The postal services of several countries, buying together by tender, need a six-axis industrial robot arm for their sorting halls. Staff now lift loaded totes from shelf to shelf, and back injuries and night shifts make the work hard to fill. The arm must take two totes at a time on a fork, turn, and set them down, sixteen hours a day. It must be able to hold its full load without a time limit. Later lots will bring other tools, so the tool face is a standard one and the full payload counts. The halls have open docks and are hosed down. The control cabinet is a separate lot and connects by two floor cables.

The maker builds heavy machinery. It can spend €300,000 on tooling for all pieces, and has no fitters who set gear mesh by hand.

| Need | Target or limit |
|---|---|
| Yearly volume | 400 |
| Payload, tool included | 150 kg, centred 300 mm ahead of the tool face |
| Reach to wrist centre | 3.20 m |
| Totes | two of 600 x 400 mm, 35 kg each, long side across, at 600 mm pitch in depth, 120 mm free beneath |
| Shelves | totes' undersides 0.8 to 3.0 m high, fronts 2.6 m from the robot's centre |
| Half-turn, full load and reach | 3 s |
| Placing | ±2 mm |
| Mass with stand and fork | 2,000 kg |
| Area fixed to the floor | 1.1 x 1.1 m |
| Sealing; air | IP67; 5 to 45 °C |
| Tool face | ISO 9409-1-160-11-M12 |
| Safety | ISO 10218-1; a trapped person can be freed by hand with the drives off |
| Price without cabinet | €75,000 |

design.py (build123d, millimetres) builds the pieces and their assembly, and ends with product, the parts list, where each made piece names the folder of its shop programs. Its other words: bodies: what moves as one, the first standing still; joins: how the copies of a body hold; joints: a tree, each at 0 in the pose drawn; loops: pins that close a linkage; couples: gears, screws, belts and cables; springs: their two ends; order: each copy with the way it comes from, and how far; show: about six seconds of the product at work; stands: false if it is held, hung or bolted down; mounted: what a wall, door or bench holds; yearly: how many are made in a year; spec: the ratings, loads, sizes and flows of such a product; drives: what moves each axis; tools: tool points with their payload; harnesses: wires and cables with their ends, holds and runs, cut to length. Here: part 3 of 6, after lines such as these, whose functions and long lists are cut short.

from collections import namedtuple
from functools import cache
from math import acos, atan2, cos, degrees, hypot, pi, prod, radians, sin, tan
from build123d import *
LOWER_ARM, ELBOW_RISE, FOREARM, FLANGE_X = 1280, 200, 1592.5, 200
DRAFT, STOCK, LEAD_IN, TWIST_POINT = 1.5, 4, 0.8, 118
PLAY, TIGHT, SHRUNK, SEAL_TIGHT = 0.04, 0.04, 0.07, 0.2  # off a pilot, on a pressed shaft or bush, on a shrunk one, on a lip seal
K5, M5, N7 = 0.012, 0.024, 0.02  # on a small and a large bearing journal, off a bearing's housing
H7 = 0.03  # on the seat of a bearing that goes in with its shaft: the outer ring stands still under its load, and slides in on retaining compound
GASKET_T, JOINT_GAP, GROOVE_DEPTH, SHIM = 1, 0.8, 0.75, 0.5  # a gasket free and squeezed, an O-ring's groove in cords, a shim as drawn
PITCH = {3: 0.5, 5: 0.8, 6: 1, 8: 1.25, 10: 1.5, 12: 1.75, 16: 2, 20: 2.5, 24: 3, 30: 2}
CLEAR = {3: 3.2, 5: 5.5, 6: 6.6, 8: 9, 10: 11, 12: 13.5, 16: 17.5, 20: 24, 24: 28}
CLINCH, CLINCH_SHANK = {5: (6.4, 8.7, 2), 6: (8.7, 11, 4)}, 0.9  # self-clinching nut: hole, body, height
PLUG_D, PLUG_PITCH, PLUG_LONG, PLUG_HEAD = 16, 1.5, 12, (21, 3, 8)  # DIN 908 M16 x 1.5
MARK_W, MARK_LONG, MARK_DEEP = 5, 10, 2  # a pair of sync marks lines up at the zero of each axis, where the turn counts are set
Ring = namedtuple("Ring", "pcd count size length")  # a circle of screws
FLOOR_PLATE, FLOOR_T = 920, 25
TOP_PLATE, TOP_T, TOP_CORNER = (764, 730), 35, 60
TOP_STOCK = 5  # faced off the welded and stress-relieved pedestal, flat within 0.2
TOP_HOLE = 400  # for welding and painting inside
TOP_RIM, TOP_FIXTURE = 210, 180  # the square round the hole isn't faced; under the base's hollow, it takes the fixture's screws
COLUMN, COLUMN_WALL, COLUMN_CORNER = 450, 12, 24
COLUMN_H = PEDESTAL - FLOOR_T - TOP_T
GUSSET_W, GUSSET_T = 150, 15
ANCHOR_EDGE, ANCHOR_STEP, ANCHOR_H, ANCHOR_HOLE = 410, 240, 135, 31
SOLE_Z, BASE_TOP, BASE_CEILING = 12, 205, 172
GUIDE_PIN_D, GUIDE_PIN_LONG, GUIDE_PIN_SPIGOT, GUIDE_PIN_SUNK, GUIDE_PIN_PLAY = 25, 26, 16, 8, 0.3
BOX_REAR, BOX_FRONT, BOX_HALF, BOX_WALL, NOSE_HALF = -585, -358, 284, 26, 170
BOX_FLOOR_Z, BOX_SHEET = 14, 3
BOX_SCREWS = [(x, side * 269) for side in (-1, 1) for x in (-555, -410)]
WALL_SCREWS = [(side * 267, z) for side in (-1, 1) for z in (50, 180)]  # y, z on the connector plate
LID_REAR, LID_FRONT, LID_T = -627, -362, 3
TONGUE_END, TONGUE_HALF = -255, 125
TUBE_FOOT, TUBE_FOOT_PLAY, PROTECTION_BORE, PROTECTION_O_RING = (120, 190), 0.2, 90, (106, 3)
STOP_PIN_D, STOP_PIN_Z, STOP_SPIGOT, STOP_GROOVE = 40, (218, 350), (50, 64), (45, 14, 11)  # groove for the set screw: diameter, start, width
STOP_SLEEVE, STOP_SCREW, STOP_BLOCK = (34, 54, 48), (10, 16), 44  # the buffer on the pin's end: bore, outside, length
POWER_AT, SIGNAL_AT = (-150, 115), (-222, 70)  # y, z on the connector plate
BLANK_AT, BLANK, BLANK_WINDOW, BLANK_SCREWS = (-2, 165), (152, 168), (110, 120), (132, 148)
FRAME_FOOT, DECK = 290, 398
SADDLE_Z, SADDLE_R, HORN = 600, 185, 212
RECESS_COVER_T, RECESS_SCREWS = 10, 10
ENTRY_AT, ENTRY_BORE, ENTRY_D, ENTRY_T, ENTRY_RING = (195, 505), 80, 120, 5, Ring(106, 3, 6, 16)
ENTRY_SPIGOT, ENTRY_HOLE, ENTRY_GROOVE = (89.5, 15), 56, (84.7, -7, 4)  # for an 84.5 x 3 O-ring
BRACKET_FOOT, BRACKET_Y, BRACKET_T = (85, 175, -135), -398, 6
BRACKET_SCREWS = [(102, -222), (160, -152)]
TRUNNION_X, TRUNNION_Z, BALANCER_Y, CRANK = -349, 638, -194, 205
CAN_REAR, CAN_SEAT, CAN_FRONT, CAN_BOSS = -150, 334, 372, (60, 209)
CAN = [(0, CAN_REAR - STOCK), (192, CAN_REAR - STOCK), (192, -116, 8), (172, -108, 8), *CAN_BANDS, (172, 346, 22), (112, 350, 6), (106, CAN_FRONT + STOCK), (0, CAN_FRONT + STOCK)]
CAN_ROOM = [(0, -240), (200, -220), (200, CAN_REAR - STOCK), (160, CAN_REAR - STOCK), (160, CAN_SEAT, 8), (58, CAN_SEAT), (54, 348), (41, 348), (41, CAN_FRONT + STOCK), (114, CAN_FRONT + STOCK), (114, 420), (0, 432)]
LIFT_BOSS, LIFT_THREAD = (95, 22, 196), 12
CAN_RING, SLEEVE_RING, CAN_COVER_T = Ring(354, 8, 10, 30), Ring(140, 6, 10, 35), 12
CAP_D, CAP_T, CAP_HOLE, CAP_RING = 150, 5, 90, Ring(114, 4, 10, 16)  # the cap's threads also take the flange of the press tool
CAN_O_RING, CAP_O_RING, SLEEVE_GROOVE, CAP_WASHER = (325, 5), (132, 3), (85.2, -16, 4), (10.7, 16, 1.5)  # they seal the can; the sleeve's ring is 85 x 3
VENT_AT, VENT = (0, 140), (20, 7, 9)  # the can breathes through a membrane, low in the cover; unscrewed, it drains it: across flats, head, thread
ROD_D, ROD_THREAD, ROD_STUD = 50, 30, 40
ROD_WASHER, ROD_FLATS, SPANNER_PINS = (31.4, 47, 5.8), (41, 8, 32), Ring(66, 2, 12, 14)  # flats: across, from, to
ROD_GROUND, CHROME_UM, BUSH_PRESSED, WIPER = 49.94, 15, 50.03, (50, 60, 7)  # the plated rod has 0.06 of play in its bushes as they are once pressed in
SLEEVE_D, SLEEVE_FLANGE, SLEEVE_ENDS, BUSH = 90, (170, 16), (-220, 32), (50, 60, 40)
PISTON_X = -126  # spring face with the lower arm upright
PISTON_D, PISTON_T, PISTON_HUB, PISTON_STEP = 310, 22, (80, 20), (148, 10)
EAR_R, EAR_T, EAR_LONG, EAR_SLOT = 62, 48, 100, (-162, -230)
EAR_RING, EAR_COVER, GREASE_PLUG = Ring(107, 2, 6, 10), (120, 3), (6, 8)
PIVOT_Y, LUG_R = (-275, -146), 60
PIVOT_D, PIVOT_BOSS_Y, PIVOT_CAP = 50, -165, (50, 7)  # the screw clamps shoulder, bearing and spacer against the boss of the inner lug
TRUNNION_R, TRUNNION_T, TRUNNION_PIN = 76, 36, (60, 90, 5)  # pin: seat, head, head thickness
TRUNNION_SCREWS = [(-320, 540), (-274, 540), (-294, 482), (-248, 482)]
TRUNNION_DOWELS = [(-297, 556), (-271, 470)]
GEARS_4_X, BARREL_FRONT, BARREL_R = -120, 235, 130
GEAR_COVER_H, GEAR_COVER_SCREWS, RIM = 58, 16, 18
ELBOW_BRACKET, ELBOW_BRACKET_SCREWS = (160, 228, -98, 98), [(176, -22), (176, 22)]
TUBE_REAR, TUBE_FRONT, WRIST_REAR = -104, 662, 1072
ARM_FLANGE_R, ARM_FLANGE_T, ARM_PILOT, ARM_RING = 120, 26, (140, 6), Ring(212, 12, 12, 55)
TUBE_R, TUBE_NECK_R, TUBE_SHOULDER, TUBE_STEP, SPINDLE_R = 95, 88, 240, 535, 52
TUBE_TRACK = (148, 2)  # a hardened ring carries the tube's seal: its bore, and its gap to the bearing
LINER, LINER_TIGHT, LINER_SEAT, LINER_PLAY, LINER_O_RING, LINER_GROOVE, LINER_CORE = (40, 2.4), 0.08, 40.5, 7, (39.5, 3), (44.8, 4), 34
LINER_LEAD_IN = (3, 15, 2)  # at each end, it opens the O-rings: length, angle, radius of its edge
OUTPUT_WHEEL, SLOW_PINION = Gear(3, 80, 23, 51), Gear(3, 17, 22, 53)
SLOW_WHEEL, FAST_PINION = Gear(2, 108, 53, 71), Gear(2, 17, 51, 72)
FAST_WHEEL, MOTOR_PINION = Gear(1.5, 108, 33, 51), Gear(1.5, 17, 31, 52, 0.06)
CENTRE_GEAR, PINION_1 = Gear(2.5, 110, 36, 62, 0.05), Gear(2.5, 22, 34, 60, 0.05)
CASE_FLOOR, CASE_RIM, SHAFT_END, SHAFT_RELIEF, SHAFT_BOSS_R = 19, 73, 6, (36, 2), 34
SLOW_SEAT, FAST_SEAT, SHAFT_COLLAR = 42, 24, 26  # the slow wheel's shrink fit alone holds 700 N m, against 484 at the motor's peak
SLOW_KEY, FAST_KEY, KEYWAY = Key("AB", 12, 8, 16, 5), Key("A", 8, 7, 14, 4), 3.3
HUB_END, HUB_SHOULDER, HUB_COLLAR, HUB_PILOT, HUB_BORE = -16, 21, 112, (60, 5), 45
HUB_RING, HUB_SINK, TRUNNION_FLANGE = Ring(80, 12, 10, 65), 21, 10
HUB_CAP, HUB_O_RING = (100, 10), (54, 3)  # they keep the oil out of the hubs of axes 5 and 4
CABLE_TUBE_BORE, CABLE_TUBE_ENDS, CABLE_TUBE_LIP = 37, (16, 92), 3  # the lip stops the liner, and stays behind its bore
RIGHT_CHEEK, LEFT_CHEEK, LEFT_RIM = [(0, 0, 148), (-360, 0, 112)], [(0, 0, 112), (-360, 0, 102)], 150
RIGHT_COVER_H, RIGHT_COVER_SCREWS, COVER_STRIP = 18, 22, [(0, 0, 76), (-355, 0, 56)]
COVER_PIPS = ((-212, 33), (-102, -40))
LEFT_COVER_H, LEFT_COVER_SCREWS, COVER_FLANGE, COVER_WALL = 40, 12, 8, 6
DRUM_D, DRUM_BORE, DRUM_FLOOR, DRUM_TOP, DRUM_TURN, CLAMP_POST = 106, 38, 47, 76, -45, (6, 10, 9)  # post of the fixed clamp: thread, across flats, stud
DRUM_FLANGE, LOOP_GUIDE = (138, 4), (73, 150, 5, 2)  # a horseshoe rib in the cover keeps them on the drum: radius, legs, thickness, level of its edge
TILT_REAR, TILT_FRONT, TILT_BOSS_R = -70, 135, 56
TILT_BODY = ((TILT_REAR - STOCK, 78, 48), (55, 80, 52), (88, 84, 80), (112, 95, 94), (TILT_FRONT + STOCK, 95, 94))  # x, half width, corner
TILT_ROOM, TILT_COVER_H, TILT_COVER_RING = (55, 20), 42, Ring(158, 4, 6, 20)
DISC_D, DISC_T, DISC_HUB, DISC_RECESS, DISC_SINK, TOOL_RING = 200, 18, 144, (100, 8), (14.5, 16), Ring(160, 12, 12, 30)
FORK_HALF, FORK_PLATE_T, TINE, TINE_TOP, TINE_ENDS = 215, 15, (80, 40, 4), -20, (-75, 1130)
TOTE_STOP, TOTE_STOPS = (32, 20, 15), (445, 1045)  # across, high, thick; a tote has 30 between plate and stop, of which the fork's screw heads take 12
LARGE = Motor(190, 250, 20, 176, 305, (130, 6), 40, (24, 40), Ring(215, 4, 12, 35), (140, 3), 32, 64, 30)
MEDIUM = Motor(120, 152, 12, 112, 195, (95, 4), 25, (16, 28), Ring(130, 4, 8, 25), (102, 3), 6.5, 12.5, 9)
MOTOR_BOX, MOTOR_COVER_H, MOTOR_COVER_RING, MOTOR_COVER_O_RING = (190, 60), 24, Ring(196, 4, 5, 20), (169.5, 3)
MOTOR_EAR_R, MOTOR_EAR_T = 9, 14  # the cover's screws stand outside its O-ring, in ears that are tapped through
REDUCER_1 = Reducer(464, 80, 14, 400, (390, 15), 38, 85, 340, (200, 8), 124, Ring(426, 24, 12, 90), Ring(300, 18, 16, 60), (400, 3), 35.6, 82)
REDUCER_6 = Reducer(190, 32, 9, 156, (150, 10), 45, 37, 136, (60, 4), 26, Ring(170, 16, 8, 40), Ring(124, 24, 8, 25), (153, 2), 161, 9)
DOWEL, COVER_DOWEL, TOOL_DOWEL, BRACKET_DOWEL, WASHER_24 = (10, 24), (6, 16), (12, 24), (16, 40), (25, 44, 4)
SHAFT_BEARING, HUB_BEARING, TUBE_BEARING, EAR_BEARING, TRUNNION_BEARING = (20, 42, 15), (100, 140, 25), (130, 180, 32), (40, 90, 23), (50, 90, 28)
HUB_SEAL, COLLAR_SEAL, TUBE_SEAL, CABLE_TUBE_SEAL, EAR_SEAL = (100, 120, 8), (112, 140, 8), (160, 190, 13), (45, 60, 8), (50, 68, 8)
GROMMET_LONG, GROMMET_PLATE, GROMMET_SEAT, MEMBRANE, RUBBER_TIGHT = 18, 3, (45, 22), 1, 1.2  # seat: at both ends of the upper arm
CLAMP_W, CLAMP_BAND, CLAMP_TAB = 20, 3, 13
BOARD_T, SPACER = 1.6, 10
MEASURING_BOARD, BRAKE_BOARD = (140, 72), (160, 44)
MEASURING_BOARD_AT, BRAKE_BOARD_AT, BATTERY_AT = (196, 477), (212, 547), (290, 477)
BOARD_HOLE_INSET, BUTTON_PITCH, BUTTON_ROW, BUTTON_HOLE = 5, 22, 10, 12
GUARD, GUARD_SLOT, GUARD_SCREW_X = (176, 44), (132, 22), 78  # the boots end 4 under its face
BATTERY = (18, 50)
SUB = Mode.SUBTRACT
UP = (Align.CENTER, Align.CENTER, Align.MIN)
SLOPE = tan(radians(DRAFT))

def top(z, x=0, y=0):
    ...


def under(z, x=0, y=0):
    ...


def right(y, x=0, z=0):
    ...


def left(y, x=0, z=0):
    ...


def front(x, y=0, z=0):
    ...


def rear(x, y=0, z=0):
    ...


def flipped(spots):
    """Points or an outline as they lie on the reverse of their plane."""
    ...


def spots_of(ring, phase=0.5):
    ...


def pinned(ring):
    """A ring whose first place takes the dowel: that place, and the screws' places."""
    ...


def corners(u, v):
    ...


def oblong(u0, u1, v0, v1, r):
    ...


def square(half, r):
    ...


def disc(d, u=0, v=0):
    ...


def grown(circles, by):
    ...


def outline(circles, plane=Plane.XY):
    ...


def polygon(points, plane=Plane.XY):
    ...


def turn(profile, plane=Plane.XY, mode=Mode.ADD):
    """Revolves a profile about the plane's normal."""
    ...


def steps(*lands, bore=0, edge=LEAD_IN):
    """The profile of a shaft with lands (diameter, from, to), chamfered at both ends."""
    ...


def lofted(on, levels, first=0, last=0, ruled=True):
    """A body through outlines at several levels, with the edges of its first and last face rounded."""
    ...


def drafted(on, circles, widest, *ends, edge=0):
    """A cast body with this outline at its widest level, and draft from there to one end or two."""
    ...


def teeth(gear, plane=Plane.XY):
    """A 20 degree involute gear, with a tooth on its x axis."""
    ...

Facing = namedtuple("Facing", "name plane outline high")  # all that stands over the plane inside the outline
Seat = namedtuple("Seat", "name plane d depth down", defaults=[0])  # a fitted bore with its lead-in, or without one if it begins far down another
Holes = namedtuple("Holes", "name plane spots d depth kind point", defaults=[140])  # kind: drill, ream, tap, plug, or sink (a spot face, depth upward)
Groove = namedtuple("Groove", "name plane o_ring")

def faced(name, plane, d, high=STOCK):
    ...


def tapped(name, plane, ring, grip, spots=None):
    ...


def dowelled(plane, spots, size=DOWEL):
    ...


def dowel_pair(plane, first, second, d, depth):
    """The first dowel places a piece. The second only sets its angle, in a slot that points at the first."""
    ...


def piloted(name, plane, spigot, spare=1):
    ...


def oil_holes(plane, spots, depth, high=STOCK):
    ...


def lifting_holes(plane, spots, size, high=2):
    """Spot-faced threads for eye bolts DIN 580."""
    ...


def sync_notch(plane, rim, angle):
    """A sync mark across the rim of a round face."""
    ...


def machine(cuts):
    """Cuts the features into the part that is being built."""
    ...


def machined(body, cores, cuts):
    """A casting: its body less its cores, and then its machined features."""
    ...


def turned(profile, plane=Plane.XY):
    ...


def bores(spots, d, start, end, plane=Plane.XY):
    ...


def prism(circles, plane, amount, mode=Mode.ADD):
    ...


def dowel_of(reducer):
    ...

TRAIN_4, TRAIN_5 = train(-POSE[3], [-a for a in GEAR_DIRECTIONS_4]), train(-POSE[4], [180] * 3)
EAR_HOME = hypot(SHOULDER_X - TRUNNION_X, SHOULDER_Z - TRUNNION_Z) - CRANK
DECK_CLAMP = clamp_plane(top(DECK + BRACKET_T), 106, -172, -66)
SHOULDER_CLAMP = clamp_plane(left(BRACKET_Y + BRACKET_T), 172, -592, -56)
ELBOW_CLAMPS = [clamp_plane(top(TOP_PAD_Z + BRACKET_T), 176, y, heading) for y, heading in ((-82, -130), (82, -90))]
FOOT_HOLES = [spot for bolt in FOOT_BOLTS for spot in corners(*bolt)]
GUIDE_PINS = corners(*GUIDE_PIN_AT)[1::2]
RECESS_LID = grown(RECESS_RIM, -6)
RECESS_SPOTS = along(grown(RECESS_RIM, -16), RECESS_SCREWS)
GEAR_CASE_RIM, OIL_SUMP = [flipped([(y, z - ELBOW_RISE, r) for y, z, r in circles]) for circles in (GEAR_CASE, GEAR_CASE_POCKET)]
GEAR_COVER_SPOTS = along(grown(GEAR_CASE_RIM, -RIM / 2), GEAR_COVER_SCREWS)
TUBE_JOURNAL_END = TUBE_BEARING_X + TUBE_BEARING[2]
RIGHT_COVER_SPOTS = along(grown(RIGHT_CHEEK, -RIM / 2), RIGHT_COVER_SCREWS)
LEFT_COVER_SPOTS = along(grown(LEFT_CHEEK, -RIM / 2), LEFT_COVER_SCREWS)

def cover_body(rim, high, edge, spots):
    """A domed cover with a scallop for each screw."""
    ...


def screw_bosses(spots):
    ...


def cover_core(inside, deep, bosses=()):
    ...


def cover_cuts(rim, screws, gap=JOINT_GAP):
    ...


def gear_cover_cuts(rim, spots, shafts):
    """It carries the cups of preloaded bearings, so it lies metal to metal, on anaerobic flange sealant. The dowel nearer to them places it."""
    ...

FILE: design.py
@cache
def gear_cover_4_casting():
    with BuildPart() as core:
        add(cover_core(grown(GEAR_CASE_RIM, -13), GEAR_COVER_H - 12, [*screw_bosses(GEAR_COVER_SPOTS), (0, 0, 40), *[(*at, SHAFT_BOSS_R) for at, _ in TRAIN_4[1:3]]]))
        turn([(0, -3), (26, -3), (24, GEAR_COVER_H - GROMMET_SEAT[1]), (0, GEAR_COVER_H - GROMMET_SEAT[1])])
    return cover_body(GEAR_CASE_RIM, GEAR_COVER_H, 24, GEAR_COVER_SPOTS), [core.part]


GEAR_COVER_4_PLUGS, GEAR_COVER_5_PLUGS = [(60, -115), (70, 150)], [(-50, -98), (-215, 84)]  # oil
GEAR_COVER_4_CUTS = [
    *gear_cover_cuts(GEAR_CASE_RIM, GEAR_COVER_SPOTS, TRAIN_4),
    Seat("cable tube seal", under(0), CABLE_TUBE_SEAL[1], CABLE_TUBE_SEAL[2] + 2),
    Seat("grommet", top(GEAR_COVER_H), GROMMET_SEAT[0], GROMMET_SEAT[1] + 2),
    *oil_holes(top(GEAR_COVER_H - 2), GEAR_COVER_4_PLUGS, 15, 2),
]


def make_gear_cover_4():
    return machined(*gear_cover_4_casting(), GEAR_COVER_4_CUTS)


@cache
def gear_cover_5_casting():
    with BuildPart() as part:
        add(cover_body(RIGHT_CHEEK, RIGHT_COVER_H, 9, RIGHT_COVER_SPOTS))
        add(lofted(top, [(RIGHT_COVER_H - 1, grown(COVER_STRIP, 6)), (RIGHT_COVER_H + 4, COVER_STRIP)]))
        for at, r in zip([*(at for at, _ in TRAIN_5[:3]), *COVER_PIPS], (66, 36, 24, 7, 7)):
            turn([(0, RIGHT_COVER_H), (r + 4, RIGHT_COVER_H), (r, RIGHT_COVER_H + 7, 2), (0, RIGHT_COVER_H + 7)], top(0, *at))
    return part.part, [cover_core(grown(RIGHT_CHEEK, -RIM - 6), 7, [(*at, SHAFT_BOSS_R) for at, _ in TRAIN_5[1:3]])]


GEAR_COVER_5_CUTS = [*gear_cover_cuts(RIGHT_CHEEK, RIGHT_COVER_SPOTS, TRAIN_5), *oil_holes(top(RIGHT_COVER_H - 2), GEAR_COVER_5_PLUGS, 14, 2)]


def make_gear_cover_5():
    return machined(*gear_cover_5_casting(), GEAR_COVER_5_CUTS)


@cache
def wrist_cover_casting():
    radius, legs, thick, edge = LOOP_GUIDE
    inside = [(0, 0, radius), (-legs - 10, 0, radius)]
    with BuildPart() as guide:
        add(drafted(top, grown(inside, thick + SLOPE * (LEFT_COVER_H - edge)), LEFT_COVER_H, edge))
        add(drafted(top, inside, edge, LEFT_COVER_H), mode=SUB)
        split(bisect_by=Plane((-legs, 0, edge), z_dir=(1, 0, 4 * SLOPE)))
    with BuildPart() as core:
        add(cover_core(grown(LEFT_CHEEK, -10), LEFT_COVER_H - COVER_WALL, screw_bosses(LEFT_COVER_SPOTS)))
        add(guide.part, mode=SUB)
    return cover_body(LEFT_CHEEK, LEFT_COVER_H, 26, LEFT_COVER_SPOTS), [core.part]


WRIST_COVER_CUTS = cover_cuts(LEFT_CHEEK, LEFT_COVER_SPOTS)


def make_wrist_cover():
    return machined(*wrist_cover_casting(), WRIST_COVER_CUTS)


TILT_RIM = square(*TILT_BODY[0][1:])


@cache
def tilt_cover_casting():
    return cover_body(TILT_RIM, TILT_COVER_H, 20, spots_of(TILT_COVER_RING)), [cover_core(grown(TILT_RIM, -9), TILT_COVER_H - COVER_WALL, screw_bosses(spots_of(TILT_COVER_RING)))]


TILT_COVER_CUTS = cover_cuts(TILT_RIM, spots_of(TILT_COVER_RING))


def make_tilt_cover():
    return machined(*tilt_cover_casting(), TILT_COVER_CUTS)


MOTOR_COVER_SPOTS = spots_of(MOTOR_COVER_RING, 0)
MOTOR_RIM = [circle for spot in MOTOR_COVER_SPOTS for circle in ((*spot, MOTOR_EAR_R), (0, 0, MOTOR_BOX[0] / 2 + 1))]


@cache
def motor_cover_casting():
    return cover_body(MOTOR_RIM, MOTOR_COVER_H, 6, MOTOR_COVER_SPOTS), [cover_core(disc(MOTOR_BOX[0] - 2 * RIM), MOTOR_COVER_H - COVER_WALL)]


MOTOR_COVER_CUTS = [
    faced("joint face", under(0), MOTOR_COVER_RING.pcd + 2 * MOTOR_EAR_R + 6, 2),
    Holes("screws", under(0), MOTOR_COVER_SPOTS, CLEAR[5], COVER_FLANGE + 1, "drill"),
]


def make_motor_cover():
    return machined(*motor_cover_casting(), MOTOR_COVER_CUTS)

# ---------------------------------------------------------------- balancer: the origin is between the trunnions, x along the rod

CAN_SIDES = (right(-CAN_BOSS[1]), left(CAN_BOSS[1]))


@cache
def can_body():
    x, r, high = LIFT_BOSS
    with BuildPart() as part:
        turn(CAN, front(0))
        add(drafted(right, disc(2 * CAN_BOSS[0] + 10), 0, -CAN_BOSS[1] - STOCK, CAN_BOSS[1] + STOCK))
        turn([(0, 150), (r + 8, 150), (r, high, 5), (0, high + 2)], top(0, x))
    return part.part


@cache
def can_core():
    return turned(CAN_ROOM, front(0))


CAN_CUTS = [
    faced("rear face", rear(CAN_REAR), 2 * CAN[1][0] + 6),
    tapped("rear cover", rear(CAN_REAR), CAN_RING, CAN_COVER_T),
    faced("front face", front(CAN_FRONT), 2 * CAN[-3][0]),
    Seat("guide sleeve", front(CAN_FRONT), SLEEVE_D, 26),
    tapped("guide sleeve", front(CAN_FRONT), SLEEVE_RING, SLEEVE_FLANGE[1]),
    *lifting_holes(top(LIFT_BOSS[2]), [(LIFT_BOSS[0], 0)], LIFT_THREAD),
    *[cut for side in CAN_SIDES for cut in (
        faced("trunnion boss", side, 2 * CAN_BOSS[0] + 6),
        Seat("trunnion bearing", side, TRUNNION_BEARING[1] + H7, TRUNNION_BEARING[2]),
        Seat("bearing relief", side.offset(-TRUNNION_BEARING[2]), TRUNNION_BEARING[1] - 12, 3))],
]


def make_balancer_housing():
    return machined(can_body(), [can_core()], CAN_CUTS)


BRACKET_HOLES, BRACKET_PINS = ([(x - TRUNNION_X, z - TRUNNION_Z) for x, z in spots] for spots in (TRUNNION_SCREWS, TRUNNION_DOWELS))
TRUNNION_OUTLINE = [(0, 0, TRUNNION_R), (*BRACKET_HOLES[2], 32), (*BRACKET_HOLES[3], 32)]


@cache
def trunnion_bracket_casting():
    return drafted(top, TRUNNION_OUTLINE, TRUNNION_T / 2, -2.5, TRUNNION_T + 2.5, edge=10)


TRUNNION_BRACKET_CUTS = [
    Facing("left face", under(0), flipped(grown(TRUNNION_OUTLINE, 2)), 2.5),
    Facing("right face", top(TRUNNION_T), grown(TRUNNION_OUTLINE, 2), 2.5),
    Seat("pin", top(TRUNNION_T), TRUNNION_PIN[0], TRUNNION_T + 0.5),
    Holes("screws", top(TRUNNION_T), BRACKET_HOLES, CLEAR[16], TRUNNION_T, "drill"),
]
RIGHT_BRACKET_CUTS, LEFT_BRACKET_CUTS = ([*TRUNNION_BRACKET_CUTS, *dowel_pair(face, *pins, BRACKET_DOWEL[0], BRACKET_DOWEL[1] / 2 + 0.5)]
                                         for face, pins in ((under(0), flipped(BRACKET_PINS)[::-1]), (top(TRUNNION_T), BRACKET_PINS)))


def make_right_trunnion_bracket():
    return machined(trunnion_bracket_casting(), [], RIGHT_BRACKET_CUTS)


def make_left_trunnion_bracket():
    return machined(trunnion_bracket_casting(), [], LEFT_BRACKET_CUTS)


SLEEVE_RECESS = (74, -6)  # takes the ear's shank: diameter, floor
SLEEVE_CUTS = [
    Seat("rear bush", under(SLEEVE_ENDS[0]), *BUSH[1:]),
    Seat("ear recess", top(SLEEVE_ENDS[1]), SLEEVE_RECESS[0], SLEEVE_ENDS[1] - SLEEVE_RECESS[1]),
    Seat("front bush and wiper", top(SLEEVE_RECESS[1]), BUSH[1], BUSH[2] + WIPER[2]),
    Holes("screws", top(SLEEVE_FLANGE[1]), spots_of(SLEEVE_RING), CLEAR[10], SLEEVE_FLANGE[1], "drill"),
]
SLEEVE = steps((SLEEVE_D - 10, SLEEVE_ENDS[0], -24), (SLEEVE_D - PLAY, -24, 0), (SLEEVE_FLANGE[0], 0, SLEEVE_FLANGE[1]), (SLEEVE_D + 10, SLEEVE_FLANGE[1], SLEEVE_ENDS[1]))
SLEEVE_CORE = ROD_D + 4


def make_guide_sleeve():
    with BuildPart() as part:
        add(grooved(SLEEVE, SLEEVE_GROOVE, SLEEVE_CUTS))
        bores([(0, 0)], SLEEVE_CORE, *SLEEVE_ENDS)
    return part.part


PISTON = steps((PISTON_D, -PISTON_T, 0), (PISTON_STEP[0], 0, PISTON_STEP[1]), (PISTON_HUB[0], PISTON_STEP[1], PISTON_HUB[1]))
SPANNER_HOLES = Holes("pin spanner", under(-PISTON_T), spots_of(SPANNER_PINS), SPANNER_PINS.size, SPANNER_PINS.length, "drill", TWIST_POINT)


def make_piston():
    with BuildPart() as part:
        turn(PISTON)
        bores([(0, 0)], ROD_THREAD, -PISTON_T, PISTON_HUB[1])
        machine([SPANNER_HOLES])
    return part.part


ROD_START = PISTON_X + PISTON_HUB[1] + ROD_WASHER[2]
ROD_LONG, ROD_RELIEF = EAR_HOME - EAR_LONG - ROD_WASHER[2] - ROD_START, (27, 5)
ROD_LAND = (31, 4)  # it centres the washer
ROD_CUTS = [Facing("spanner flat", Plane((side * ROD_FLATS[0] / 2, 0, 0), (0, 0, 1), (side, 0, 0)), oblong(*ROD_FLATS[1:], -ROD_D / 2 - 2, ROD_D / 2 + 2, 10), (ROD_D - ROD_FLATS[0]) / 2) for side in (1, -1)]


def make_piston_rod():
    (neck, wide), (land, high) = ROD_RELIEF, ROD_LAND
    with BuildPart() as part:
        turn(steps((ROD_GROUND, 0, ROD_LONG)))
        for end in (under(0), top(ROD_LONG)):
            turn([(0, 0), (land / 2, 0), (land / 2, high), (neck / 2, high), (neck / 2, high + wide), (ROD_THREAD / 2, high + wide),
                  (ROD_THREAD / 2, ROD_STUD - 1.5), (ROD_THREAD / 2 - 1.5, ROD_STUD), (0, ROD_STUD)], end)
        machine(ROD_CUTS)
    return part.part


EAR_OUTLINE = [(0, 0, EAR_R), (-74, 45, -20), (2 - EAR_LONG, 21, 4), (2 - EAR_LONG, -21, 4), (-74, -45, -20)]
EAR_FLOOR, EAR_PLATE = -EAR_BEARING[2] / 2, 50
EAR_CUTS = [
    *[Facing("side", side, oblong(-EAR_LONG - 20, EAR_R + 8, -EAR_R - 8, EAR_R + 8, 35), (EAR_PLATE - EAR_T) / 2) for side in (top(EAR_T / 2), under(-EAR_T / 2))],
    faced("shoulder", rear(-EAR_LONG), 80, 3),
    Seat("bearing", top(EAR_T / 2), EAR_BEARING[1] - N7, EAR_T / 2 - EAR_FLOOR),
    Seat("relief", top(EAR_FLOOR), EAR_BEARING[1] - 12, 1.5),
    Seat("seal", top(EAR_FLOOR - 1.5), EAR_SEAL[1], EAR_T / 2 + EAR_FLOOR - 1),
    tapped("cover", top(EAR_T / 2), EAR_RING, EAR_COVER[1]),
    Holes("rod", rear(-EAR_LONG), [(0, 0)], ROD_THREAD, ROD_STUD - 2, "tap"),
]
EAR_GREASE_HOLES = [Holes("grease", side, [(0, 0)], GREASE_PLUG[0], EAR_R - EAR_BEARING[1] / 2 + 3, "tap") for side in (left(EAR_R), right(-EAR_R))]  # in at the top, out at the bottom


def make_link_ear():
    with BuildPart() as part:
        extrude(outline(EAR_OUTLINE), EAR_T / 2, both=True)
        machine(EAR_CUTS + EAR_GREASE_HOLES)
    return part.part


EAR_COVER_PROFILE = steps((EAR_BEARING[1] - 2 * PLAY, -EAR_FLOOR, EAR_T / 2), (EAR_COVER[0], EAR_T / 2, EAR_T / 2 + EAR_COVER[1]))
EAR_GROOVE = (85.2, 16, 4)  # for an 85 x 3 O-ring: diameter, start, width
EAR_COVER_CUTS = [
    Seat("relief", under(-EAR_FLOOR), EAR_BEARING[1] - 12, 1.5),
    Seat("seal", under(1.5 - EAR_FLOOR), EAR_SEAL[1], 15),
    Holes("screws", top(EAR_T / 2 + EAR_COVER[1]), spots_of(EAR_RING), CLEAR[6], EAR_COVER[1], "drill"),
]
ENTRY_COVER = steps((ENTRY_SPIGOT[0] - 0.1, -ENTRY_SPIGOT[1], 0), (ENTRY_D, 0, ENTRY_T), bore=ENTRY_HOLE)
ENTRY_SCREWS = Holes("screws", top(ENTRY_T), spots_of(ENTRY_RING), CLEAR[6], ENTRY_T, "drill")


def grooved(profile, groove, cuts):
    d, z, wide = groove
    with BuildPart() as part:
        turn(profile)
        turn([(d / 2, z), (d, z), (d, z + wide), (d / 2, z + wide)], mode=SUB)
        machine(cuts)
    return part.part


def make_ear_cover():
    return grooved(EAR_COVER_PROFILE, EAR_GROOVE, EAR_COVER_CUTS)


def make_entry_cover():
    return grooved(ENTRY_COVER, ENTRY_GROOVE, [ENTRY_SCREWS])


PIVOT_LONG, PIVOT_SHOULDER, PIVOT_GRIP = PIVOT_Y[1] - PIVOT_Y[0] - PIVOT_CAP[1], PIVOT_Y[1] - BALANCER_Y - EAR_FLOOR, 66
PULLER_THREAD = (30, 24)  # M30 x 2 in the shaft's outer end
Pin = namedtuple("Pin", "profile screw grip")  # held by a screw along its axis, whose head lies grip above the foot
PIVOT_LANDS = ((EAR_BEARING[0] + K5, 0, PIVOT_SHOULDER), (PIVOT_D + M5, PIVOT_SHOULDER, PIVOT_LONG))
PIVOT_SHAFT = Pin(steps(*PIVOT_LANDS), 16, PIVOT_GRIP)
SPACER_LAND = (EAR_SEAL[0], 0, PIVOT_BOSS_Y - BALANCER_Y + EAR_FLOOR)
PIVOT_SPACER = steps(SPACER_LAND, bore=EAR_BEARING[0] + 0.1, edge=0.5)
STOP_PIN_LONG = STOP_SPIGOT[1] + STOP_PIN_Z[1] - STOP_PIN_Z[0]
STOP_SLEEVE_AT = STOP_PIN_LONG - STOP_SLEEVE[2]
STOP_PIN = steps((STOP_SPIGOT[0] - PLAY, 0, STOP_SPIGOT[1] + 6), (STOP_PIN_D, STOP_SLEEVE_AT - 12, STOP_SLEEVE_AT), (STOP_SLEEVE[0] + RUBBER_TIGHT, STOP_SLEEVE_AT, STOP_PIN_LONG))
GUIDE_PIN = Pin(steps((GUIDE_PIN_SPIGOT - PLAY, 0, GUIDE_PIN_SUNK), (GUIDE_PIN_D - GUIDE_PIN_PLAY, GUIDE_PIN_SUNK, GUIDE_PIN_LONG)), 5, GUIDE_PIN_LONG)
PIN_SINK = 28


def screwed_pin(pin):
    long = pin.profile[-2][1]
    with BuildPart() as part:
        turn(pin.profile)
        bores([(0, 0)], CLEAR[pin.screw], 0, long)
        if pin.grip < long:
            bores([(0, 0)], PIN_SINK, pin.grip, long)
    return part.part


def make_pivot_shaft():
    with BuildPart() as part:
        add(screwed_pin(PIVOT_SHAFT))
        bores([(0, 0)], PULLER_THREAD[0], PIVOT_LONG - PULLER_THREAD[1], PIVOT_LONG)
    return part.part


def make_pivot_spacer():
    return turned(PIVOT_SPACER)


def make_stop_pin():
    return grooved(STOP_PIN, STOP_GROOVE, [])


def make_guide_pin():
    return screwed_pin(GUIDE_PIN)


TRUNNION_GAP = HORN - CAN_BOSS[1]
TRUNNION_PIN_LANDS = ((TRUNNION_BEARING[0] + M5, -TRUNNION_GAP - TRUNNION_BEARING[2], -TRUNNION_GAP), (TRUNNION_PIN[0] + 0.06, -TRUNNION_GAP, TRUNNION_T),
                      (TRUNNION_PIN[1], TRUNNION_T, TRUNNION_T + TRUNNION_PIN[2]))


def make_trunnion_pin():
    return turned(steps(*TRUNNION_PIN_LANDS))


# ---------------------------------------------------------------- gears: z = 0 is the motor's face


def tip(gear):
    return gear.module * (gear.teeth + 2)


def blank(gear):
    return tip(gear), gear.start, gear.end


def cut_teeth(gear):
    """Replaces the blank's land by the toothed one."""
    with Locations((0, 0, gear.start)):
        Cylinder(tip(gear) / 2 + 1, gear.end - gear.start, align=UP, mode=SUB)
    extrude(teeth(gear), gear.end - gear.start, dir=(0, 0, 1))


HUB_LANDS = ((HUB_PILOT[0] - PLAY, HUB_END - HUB_PILOT[1], HUB_END), (HUB_BEARING[0] + M5, HUB_END, HUB_SHOULDER + SHIM))
OUTPUT_LANDS = (*HUB_LANDS, (HUB_COLLAR, HUB_SHOULDER + SHIM, OUTPUT_WHEEL.start), blank(OUTPUT_WHEEL))
TRUNNION_LANDS = (*HUB_LANDS, (HUB_COLLAR, HUB_SHOULDER + SHIM, HUB_SHOULDER + TRUNNION_FLANGE))


def hub_screw_holes(height):
    dowel, screws = pinned(HUB_RING)
    return [Holes("screws", top(height), screws, CLEAR[HUB_RING.size], height - HUB_END, "drill"), dowelled(under(HUB_END), flipped(dowel))]


CAP_FLOOR = OUTPUT_WHEEL.end - HUB_CAP[1]
OUTPUT_SEATS = [Seat("cap", top(OUTPUT_WHEEL.end), *HUB_CAP), Seat("bore", top(CAP_FLOOR), HUB_BORE, CAP_FLOOR - OUTPUT_LANDS[0][1])]
OUTPUT_HOLES = [Holes("screw heads", top(OUTPUT_WHEEL.end - HUB_SINK), pinned(HUB_RING)[1], 17, HUB_SINK - HUB_CAP[1], "sink"), *hub_screw_holes(OUTPUT_WHEEL.end - HUB_SINK)]
TRUNNION_FACE = TRUNNION_LANDS[-1][2]
DRUM_SCREW = Ring(HUB_RING.pcd, 1, 6, 30)
TRUNNION_HOLES = [*hub_screw_holes(TRUNNION_FACE), tapped("cable drum", top(TRUNNION_FACE), DRUM_SCREW, DRUM_FLOOR + CLAMP_BAND - TRUNNION_FACE, pinned(HUB_RING)[0])]


def make_output_wheel():
    with BuildPart() as part:
        turn(steps(*OUTPUT_LANDS))
        cut_teeth(OUTPUT_WHEEL)
        machine([*OUTPUT_SEATS, *OUTPUT_HOLES])
    return part.part


def make_wrist_trunnion():
    with BuildPart() as part:
        turn(steps(*TRUNNION_LANDS, bore=HUB_BORE))
        machine(TRUNNION_HOLES)
    return part.part


JOURNALS = ((SHAFT_BEARING[0] + K5, SHAFT_END, HUB_SHOULDER), (SHAFT_BEARING[0] + K5, CASE_RIM, CASE_RIM + SHIM + SHAFT_BEARING[2]))
SLOW_LANDS = (JOURNALS[0], (SHAFT_COLLAR, HUB_SHOULDER, SLOW_PINION.start), blank(SLOW_PINION), (SLOW_SEAT + SHRUNK, SLOW_WHEEL.start, SLOW_WHEEL.end), (SHAFT_COLLAR, SLOW_WHEEL.end, CASE_RIM), JOURNALS[1])
FAST_LANDS = (JOURNALS[0], (FAST_SEAT + TIGHT, HUB_SHOULDER, FAST_PINION.start), blank(FAST_PINION), (SHAFT_COLLAR, FAST_PINION.end, CASE_RIM), JOURNALS[1])


def key_outline(key):
    """Form A has two round ends; AB has a square one, toward +x."""
    r, end = key.wide / 2, key.long / 2
    return [(r - end, 0, r), *([(end - r, 0, r)] if key.form == "A" else oblong(0, end, -r, r, 0.5)[:2])]


def keyseat(seat, wheel, key):
    """Its floor has x along the shaft. Past a key's square end it runs out of the seat."""
    r, end = key.wide / 2, key.long / 2
    floor = Plane((seat / 2 - key.sunk, 0, (wheel.start + wheel.end) / 2), (0, 0, 1), (1, 0, 0))
    return Facing("keyseat", floor, [(r - end, 0, r), (end - r if key.form == "A" else end + 2, 0, r)], key.sunk)


SLOW_KEYSEAT, FAST_KEYSEAT = keyseat(SLOW_SEAT, SLOW_WHEEL, SLOW_KEY), keyseat(FAST_SEAT, FAST_WHEEL, FAST_KEY)


def pinion_shaft(lands, pinion, cut):
    with BuildPart() as part:
        turn(steps(*lands))
        cut_teeth(pinion)
        machine([cut])
    return part.part


def make_slow_shaft():
    return pinion_shaft(SLOW_LANDS, SLOW_PINION, SLOW_KEYSEAT)


def make_fast_shaft():
    return pinion_shaft(FAST_LANDS, FAST_PINION, FAST_KEYSEAT)


FLAT = 1.5


def pinion_lands(motor, pinion):
    """A shank that is shrunk into the motor's shaft, a neck and the teeth."""
    end = motor.spigot[1]
    return (motor.bore[0] + TIGHT / 2, end - motor.bore[1], end), (min(motor.shaft, int(pinion.module * (pinion.teeth - 2.5))), end, pinion.start), blank(pinion)


def shank_flat(motor):
    d, long = motor.bore
    return Facing("drive flat", Plane((d / 2 - FLAT, 0, motor.spigot[1] - long), (0, 0, 1), (1, 0, 0)), oblong(-8, long / 2, -12, 12, 4), FLAT)


def make_motor_pinion():
    return pinion_shaft(pinion_lands(MEDIUM, MOTOR_PINION), MOTOR_PINION, shank_flat(MEDIUM))


def make_pinion_1():
    return pinion_shaft(pinion_lands(LARGE, PINION_1), PINION_1, shank_flat(LARGE))


def keyed_wheel(wheel, seat, key):
    with BuildPart() as part:
        extrude(teeth(wheel), wheel.end - wheel.start, dir=(0, 0, 1))
        machine([Seat("bore", face, seat, wheel.end - wheel.start) for face in (top(wheel.end), under(wheel.start))])
        with Locations((0, 0, wheel.start)):
            Box(seat / 2 + KEYWAY, key.wide, wheel.end - wheel.start, align=(Align.MIN, Align.CENTER, Align.MIN), mode=SUB)
    return part.part


def make_slow_wheel():
    return keyed_wheel(SLOW_WHEEL, SLOW_SEAT, SLOW_KEY)


def make_fast_wheel():
    return keyed_wheel(FAST_WHEEL, FAST_SEAT, FAST_KEY)


# ---------------------------------------------------------------- other turned pieces

CABLE_TUBE_LAND = (HUB_BORE + TIGHT, *CABLE_TUBE_ENDS)
CABLE_TUBE = steps(CABLE_TUBE_LAND, bore=CABLE_TUBE_BORE)
CABLE_TUBE_SEAT = Seat("liner", under(CABLE_TUBE_ENDS[0]), LINER[0] - LINER_TIGHT, CABLE_TUBE_ENDS[1] - CABLE_TUBE_LIP - CABLE_TUBE_ENDS[0])
LINER_START = GEARS_4_X - CABLE_TUBE_ENDS[1] + CABLE_TUBE_LIP
LINER_LONG = WRIST_REAR + ARM_PILOT[1] - GROMMET_SEAT[1] - LINER_PLAY - LINER_START
TRACK_LAND, TRACK_BORE = [(d, 0, TUBE_SHOULDER - TUBE_JOURNAL_END - TUBE_TRACK[1]) for d in (TUBE_SEAL[0], TUBE_TRACK[0])]
SEAL_TRACK = steps(TRACK_LAND, bore=TRACK_BORE[0], edge=1.5)
TUBE_FOOT_TOP = BASE_TOP - REDUCER_1.spigot[1] - TUBE_FOOT_PLAY
PROTECTION_LAND = (HUB_SEAL[0], TUBE_FOOT_TOP, DECK + 2)
PROTECTION_TUBE = steps((TUBE_FOOT[0] - 1, TUBE_FOOT[1], TUBE_FOOT_TOP), PROTECTION_LAND, bore=PROTECTION_BORE)


def make_cable_tube():
    return machined(turned(CABLE_TUBE), [], [CABLE_TUBE_SEAT])


def make_cable_liner():
    (long, angle, edge), r = LINER_LEAD_IN, LINER[0] / 2
    bore, nose = r - LINER[1], r - long * tan(radians(angle))
    return turned([(bore, 0), (nose, 0), (r, long, edge), (r, LINER_LONG - long, edge), (nose, LINER_LONG), (bore, LINER_LONG)])


def make_seal_track():
    return turned(SEAL_TRACK)


def make_protection_tube():
    return turned(PROTECTION_TUBE)


DRUM = steps((HUB_BORE - 0.1, TRUNNION_FACE - 12, TRUNNION_FACE), (DRUM_D, TRUNNION_FACE, DRUM_FLOOR - DRUM_FLANGE[1]),
             (DRUM_FLANGE[0], DRUM_FLOOR - DRUM_FLANGE[1], DRUM_FLOOR), (DRUM_D, DRUM_FLOOR, DRUM_TOP), bore=DRUM_BORE)
DRUM_CUTS = [
    Facing("way for leads and clamp", top(DRUM_FLOOR), [(0, 0, 21), (8, 56, 9.5), (-40, 40, 9.5)], DRUM_TOP - DRUM_FLOOR),
    Holes("hub screw heads", top(DRUM_TOP), pinned(HUB_RING)[1], 17, DRUM_TOP - TRUNNION_FACE + 1, "drill"),
    Holes("clamp screw", top(DRUM_FLOOR), pinned(HUB_RING)[0], CLEAR[DRUM_SCREW.size], DRUM_FLOOR - TRUNNION_FACE + 1, "drill"),
]


def make_cable_drum():
    return machined(turned(DRUM), [], DRUM_CUTS)


DISC_BACK = TILT_FRONT + REDUCER_6.out - FLANGE_X
DISC = steps((DISC_HUB, DISC_BACK, -DISC_T), (DISC_D, -DISC_T, 0))
DISC_CUTS = [
    piloted("carrier", under(DISC_BACK), REDUCER_6.spigot),
    Seat("tool recess", top(0), *DISC_RECESS),
    Holes("screw heads", top(-DISC_SINK[1]), spots_of(REDUCER_6.out_ring), *DISC_SINK, "sink"),
    Holes("screws", top(-DISC_SINK[1]), spots_of(REDUCER_6.out_ring), CLEAR[8], -DISC_BACK - DISC_SINK[1], "drill"),
    Holes("tool screws", top(0), pinned(TOOL_RING)[1], TOOL_RING.size, DISC_T + 4, "tap"),
    Holes("tool dowel", top(0), pinned(TOOL_RING)[0], TOOL_RING.size, DISC_T + 1, "ream"),
    dowelled(under(DISC_BACK), dowel_of(REDUCER_6)),
    sync_notch(under(-DISC_T), DISC_D / 2 + MARK_DEEP, -90),
]


def make_turning_disc():
    with BuildPart() as part:
        turn(DISC)
        machine(DISC_CUTS)
    return part.part


FORK_PILOT = steps((DISC_RECESS[0] - PLAY, 1 - DISC_RECESS[1], 0), (25 + TIGHT, 0, FORK_PLATE_T))


def make_fork_pilot():
    return turned(FORK_PILOT)


# ---------------------------------------------------------------- plate and sheet

Plate = namedtuple("Plate", "outline thick windows cuts")  # windows: outlines that are cut through with it; cuts: what is machined after


def holes(d, spots):
    return [disc(d, *spot) for spot in spots]


def around(at, spots):
    return [(at[0] + u, at[1] + v) for u, v in spots]


def window(at, size, r=4):
    return oblong(at[0] - size[0] / 2, at[0] + size[0] / 2, at[1] - size[1] / 2, at[1] + size[1] / 2, r)


def threads(name, thick, spots, size):
    return Holes(name, top(thick), spots, size, thick + 2 * PITCH[size], "tap")


def plate(sheet):
    with BuildPart() as part:
        with BuildSketch():
            add(outline(sheet.outline))
            for window in sheet.windows:
                add(outline(window), mode=SUB)
        extrude(amount=sheet.thick)
        machine(sheet.cuts)
    return part.part


ANCHORS = [spot for k in (-1, 0, 1) for side in (-1, 1) for spot in ((k * ANCHOR_STEP, side * ANCHOR_EDGE), (side * ANCHOR_EDGE, k * ANCHOR_STEP))]
LEVELLERS = corners(ANCHOR_EDGE, ANCHOR_EDGE)
FLOOR_SHEET = Plate(square(FLOOR_PLATE / 2, 10), FLOOR_T, [*holes(ANCHOR_HOLE, ANCHORS), disc(TOP_HOLE)], [threads("levelling screws", FLOOR_T, LEVELLERS, 20)])
TOP_FACES = [Facing("robot's face", Plane(Rot(0, 0, angle) * top(TOP_T).location), oblong(TOP_RIM, across / 2 + 4, -half - 40, half + 40, 21), TOP_STOCK)
             for angles, across, half in (((0, 180), TOP_PLATE[0], TOP_PLATE[1] / 2), ((90, 270), TOP_PLATE[1], TOP_RIM)) for angle in angles]
TOP_SHEET = Plate(oblong(-TOP_PLATE[0] / 2, TOP_PLATE[0] / 2, -TOP_PLATE[1] / 2, TOP_PLATE[1] / 2, TOP_CORNER), TOP_T + TOP_STOCK, [disc(TOP_HOLE)], [
    Holes("fixture screws", top(TOP_T + TOP_STOCK), corners(TOP_FIXTURE, TOP_FIXTURE), CLEAR[8], TOP_T + TOP_STOCK + 1, "drill"),
    threads("base bolts", TOP_T, FOOT_HOLES, 24),
    Holes("guide pins", top(TOP_T), GUIDE_PINS, GUIDE_PIN_SPIGOT, GUIDE_PIN_SUNK, "ream", point=TWIST_POINT),
    threads("guide pin screws", TOP_T - GUIDE_PIN_SUNK, GUIDE_PINS, 5)])
GUSSET_SHEET = Plate(oblong(0, GUSSET_W, 0, COLUMN_H, 2), GUSSET_T, [], [])
LID_SHEET = Plate(oblong(LID_REAR, LID_FRONT, -BOX_HALF - 2, BOX_HALF + 2, 8), LID_T, holes(CLEAR[6], BOX_SCREWS), [])
BLANK_SPOTS = corners(BLANK_SCREWS[0] / 2, BLANK_SCREWS[1] / 2)
BLANK_SHEET = Plate(oblong(-BLANK[0] / 2, BLANK[0] / 2, -BLANK[1] / 2, BLANK[1] / 2, 5), BOX_SHEET, holes(CLEAR[5], BLANK_SPOTS), [])
CAN_SHEET = Plate(disc(2 * CAN[1][0] + 2), CAN_COVER_T, [disc(CAP_HOLE)], [
    Groove("housing O-ring", under(0), CAN_O_RING),
    Groove("cap O-ring", top(CAN_COVER_T), CAP_O_RING),
    Holes("screws", top(CAN_COVER_T), spots_of(CAN_RING), CLEAR[CAN_RING.size], CAN_COVER_T + 1, "drill"),
    threads("cap", CAN_COVER_T, spots_of(CAP_RING), CAP_RING.size),
    Holes("vent", top(CAN_COVER_T), [VENT_AT], PLUG_D, CAN_COVER_T + 2 * PLUG_PITCH, "plug")])
CAP_SHEET = Plate(disc(CAP_D), CAP_T, holes(CLEAR[CAP_RING.size], spots_of(CAP_RING)), [])
ELBOW_SHEET = Plate(oblong(*ELBOW_BRACKET, 10), BRACKET_T, holes(CLEAR[8], ELBOW_BRACKET_SCREWS), [threads("clamps", BRACKET_T, [(p.origin.X, p.origin.Y) for p in ELBOW_CLAMPS], 6)])
FORK_SCREWS = pinned(TOOL_RING)[1][::2]
FORK_FOOT = TINE_TOP - TINE[0]
FORK_SHEET = Plate([(FORK_HALF - 1, FORK_FOOT + 1, 1), (FORK_HALF - 1, TINE_TOP - 1, 1), (140, 20, -40), (0, 0, 99), (-140, 20, -40), (1 - FORK_HALF, TINE_TOP - 1, 1), (1 - FORK_HALF, FORK_FOOT + 1, 1)],
                   FORK_PLATE_T, holes(CLEAR[12], FORK_SCREWS), [
    Holes("pilot", top(FORK_PLATE_T), [(0, 0)], 25, FORK_PLATE_T + 1, "ream"),
    Holes("dowel", top(FORK_PLATE_T), pinned(TOOL_RING)[0], TOOL_RING.size, FORK_PLATE_T + 1, "ream")])
TOTE_STOP_SHEET = Plate(window((0, TOTE_STOP[1] / 2), TOTE_STOP[:2], 2), TOTE_STOP[2], [], [])


def board_holes(size, at=(0, 0)):
    return [(at[0] + u, at[1] + v) for u in (BOARD_HOLE_INSET - size[0] / 2, 0, size[0] / 2 - BOARD_HOLE_INSET) for v in (BOARD_HOLE_INSET - size[1] / 2, size[1] / 2 - BOARD_HOLE_INSET)]


SPACERS = board_holes(MEASURING_BOARD, MEASURING_BOARD_AT) + board_holes(BRAKE_BOARD, BRAKE_BOARD_AT)
BUTTONS = [((k - 2.5) * BUTTON_PITCH, BUTTON_ROW) for k in range(6)]
BOOTS = [(BRAKE_BOARD_AT[0] + u, BRAKE_BOARD_AT[1] + v) for u, v in BUTTONS]
BATTERY_SCREW = (BATTERY_AT[0] - BATTERY[0] / 2 - CLAMP_TAB, BATTERY_AT[1])
GUARD_AT, GUARD_SCREWS = (BRAKE_BOARD_AT[0], BRAKE_BOARD_AT[1] + BUTTON_ROW), [(side * GUARD_SCREW_X, 0) for side in (-1, 1)]

GUARD_SHEET = Plate(window((0, 0), GUARD, 12), RECESS_COVER_T, [window((0, 0), GUARD_SLOT, 10), *holes(CLEAR[3], GUARD_SCREWS)], [])
RECESS_SHEET = Plate(RECESS_LID, RECESS_COVER_T, holes(CLEAR[6], RECESS_SPOTS) + holes(BUTTON_HOLE, BOOTS),
                     [Holes("spacers and battery clamp", top(RECESS_COVER_T), [*SPACERS, BATTERY_SCREW], 3, 6, "tap", point=TWIST_POINT),
                      Holes("button guard", under(0), flipped(around(GUARD_AT, GUARD_SCREWS)), 3, 6, "tap", point=TWIST_POINT)])  # blind, so that the recess stays tight


def gasket(rim, spots, wide=RIM):
    return Plate(rim, GASKET_T, [*holes(CLEAR[6], spots), grown(rim, -wide)], [])


RECESS_GASKET = gasket(RECESS_LID, RECESS_SPOTS, RIM + 2)
WRIST_GASKET, TILT_GASKET = gasket(LEFT_CHEEK, LEFT_COVER_SPOTS), gasket(TILT_RIM, spots_of(TILT_COVER_RING))


def make_floor_plate():
    return plate(FLOOR_SHEET)


def make_top_plate():
    return machined(plate(TOP_SHEET), [], TOP_FACES)


def make_gusset():
    return plate(GUSSET_SHEET)


def make_base_lid():
    return plate(LID_SHEET)


def make_blanking_plate():
    return plate(BLANK_SHEET)


def make_balancer_cover():
    return plate(CAN_SHEET)


def make_balancer_cap():
    return plate(CAP_SHEET)


def make_elbow_cable_bracket():
    return plate(ELBOW_SHEET)


def make_fork_plate():
    return plate(FORK_SHEET)


def make_tote_stop():
    return plate(TOTE_STOP_SHEET)


def make_recess_cover():
    return plate(RECESS_SHEET)


def make_button_guard():
    return plate(GUARD_SHEET)


def make_recess_gasket():
    return plate(RECESS_GASKET)


def make_wrist_gasket():
    return plate(WRIST_GASKET)


def make_tilt_gasket():
    return plate(TILT_GASKET)


def board(size):
    with BuildPart() as part:
        Box(*size, BOARD_T, align=UP)
        bores(board_holes(size), CLEAR[3], 0, BOARD_T)
    return part.part


def make_measuring_board():
    return board(MEASURING_BOARD)


def make_brake_board():
    return board(BRAKE_BOARD)


def make_column():
    with BuildPart() as part:
        with BuildSketch():
            RectangleRounded(COLUMN, COLUMN, COLUMN_CORNER)
            RectangleRounded(COLUMN - 2 * COLUMN_WALL, COLUMN - 2 * COLUMN_WALL, COLUMN_CORNER - COLUMN_WALL, mode=SUB)
        extrude(amount=COLUMN_H)
    return part.part


def make_tine():
    high, wide, wall = TINE
    with BuildPart() as part:
        with BuildSketch():
            Rectangle(high, wide, align=(Align.CENTER, Align.MIN))
            with Locations((0, wall)):
                Rectangle(high - 2 * wall, wide, align=(Align.CENTER, Align.MIN), mode=SUB)
        extrude(amount=TINE_ENDS[1] - TINE_ENDS[0])
    return part.part


# An angle: the foot lies on z = 0 toward +y from the heel at y = 0, the leg stands on it; the inner radius is one thickness.
# foot and leg are rows of corners (x, distance from the heel), which begin and end at the bend.
Angle = namedtuple("Angle", "thick foot leg foot_windows leg_windows cuts")


def angle(sheet):
    t, (x0, x1) = sheet.thick, sorted((sheet.foot[0][0], sheet.foot[-1][0]))
    with BuildPart() as part:
        with BuildSketch(front(x0, 2 * t, 2 * t)):
            Circle(2 * t)
            Circle(t, mode=SUB)
            Rectangle(2 * t, 2 * t, align=(Align.MAX, Align.MAX), mode=Mode.INTERSECT)
        extrude(amount=x1 - x0)
        for points, windows, plane in ((sheet.foot, sheet.foot_windows, top(0)), (sheet.leg, sheet.leg_windows, right(t))):
            extrude(polygon(points, plane), t, dir=plane.z_dir)
            for window in windows:
                prism(window, plane, t, SUB)
        machine(sheet.cuts)
    return part.part


BOX_HEEL = Pos(BOX_REAR - BOX_SHEET, 0, BOX_FLOOR_Z - BOX_SHEET) * Rot(0, 0, -90)
HEEL_X, _, HEEL_Z = BOX_HEEL.position
PANEL_H = BASE_TOP - 0.3 - HEEL_Z
POWER_SPOT, SIGNAL_SPOT, *WALL_SPOTS = [(-y, z - HEEL_Z) for y, z in (POWER_AT, SIGNAL_AT, *WALL_SCREWS)]
BLANKS = [(-y, PANEL_H / 2 + 2) for y in BLANK_AT]
POWER_WINDOW, POWER_FLANGE, POWER_SCREWS, SIGNAL_SCREWS = (66, 78), (90, 130), corners(34, 56), corners(12, 12)
PANEL_SCREWS = [spot for at in BLANKS for spot in around(at, BLANK_SPOTS)]
EARTH_SPOT = (40, 150)
PANEL_NUTS, FLOOR_NUTS = PANEL_SCREWS + around(POWER_SPOT, POWER_SCREWS), [EARTH_SPOT]
BOX_FOOT = [(BOX_HALF, 2 * BOX_SHEET), (BOX_HALF, BOX_FRONT - BOX_WALL - 4 - HEEL_X), (TONGUE_HALF, BOX_FRONT - BOX_WALL - 4 - HEEL_X), (TONGUE_HALF, TONGUE_END - HEEL_X)]
CONNECTOR_SHEET = Angle(
    BOX_SHEET, BOX_FOOT + [(-u, v) for u, v in BOX_FOOT[::-1]], [(BOX_HALF, 2 * BOX_SHEET), (BOX_HALF, PANEL_H), (-BOX_HALF, PANEL_H), (-BOX_HALF, 2 * BOX_SHEET)],
    holes(CLEAR[6], [(-y, x - HEEL_X) for x, y in BOX_SCREWS]),
    [window(POWER_SPOT, POWER_WINDOW), disc(23.5, *SIGNAL_SPOT), *[window(at, BLANK_WINDOW) for at in BLANKS], *holes(CLEAR[6], WALL_SPOTS)],
    [Holes("earth nut", top(BOX_SHEET), FLOOR_NUTS, CLINCH[6][0], BOX_SHEET + 1, "drill"),
     Holes("panel nuts", right(0), PANEL_NUTS, CLINCH[5][0], BOX_SHEET + 1, "drill"),
     Holes("signal socket", right(0), around(SIGNAL_SPOT, SIGNAL_SCREWS), CLEAR[3], BOX_SHEET + 1, "drill")])
CLAMP_EYE = (SHOULDER_CLAMP.origin.X, SHOULDER_CLAMP.origin.Z - DECK)
BRACKET_SHEET = Angle(
    BRACKET_T, [(BRACKET_FOOT[1], 2 * BRACKET_T), (BRACKET_FOOT[1], BRACKET_FOOT[2] - BRACKET_Y), (BRACKET_FOOT[0], BRACKET_FOOT[2] - BRACKET_Y), (BRACKET_FOOT[0], 2 * BRACKET_T)],
    [(BRACKET_FOOT[1], 2 * BRACKET_T), (BRACKET_FOOT[1], 40), (BRACKET_FOOT[1] - 35, 70), (CLAMP_EYE[0] + 22, CLAMP_EYE[1] + 4), (CLAMP_EYE[0] - 10, CLAMP_EYE[1] + 20), (BRACKET_FOOT[0], 50), (BRACKET_FOOT[0], 2 * BRACKET_T)],
    holes(CLEAR[8], [(x, y - BRACKET_Y) for x, y in BRACKET_SCREWS]), [],
    [threads("deck clamp", BRACKET_T, [(DECK_CLAMP.origin.X, DECK_CLAMP.origin.Y - BRACKET_Y)], 6), Holes("shoulder clamp", right(0), [CLAMP_EYE], 6, BRACKET_T + 2, "tap")])


def make_connector_plate():
    return angle(CONNECTOR_SHEET)


def make_frame_cable_bracket():
    return angle(BRACKET_SHEET)
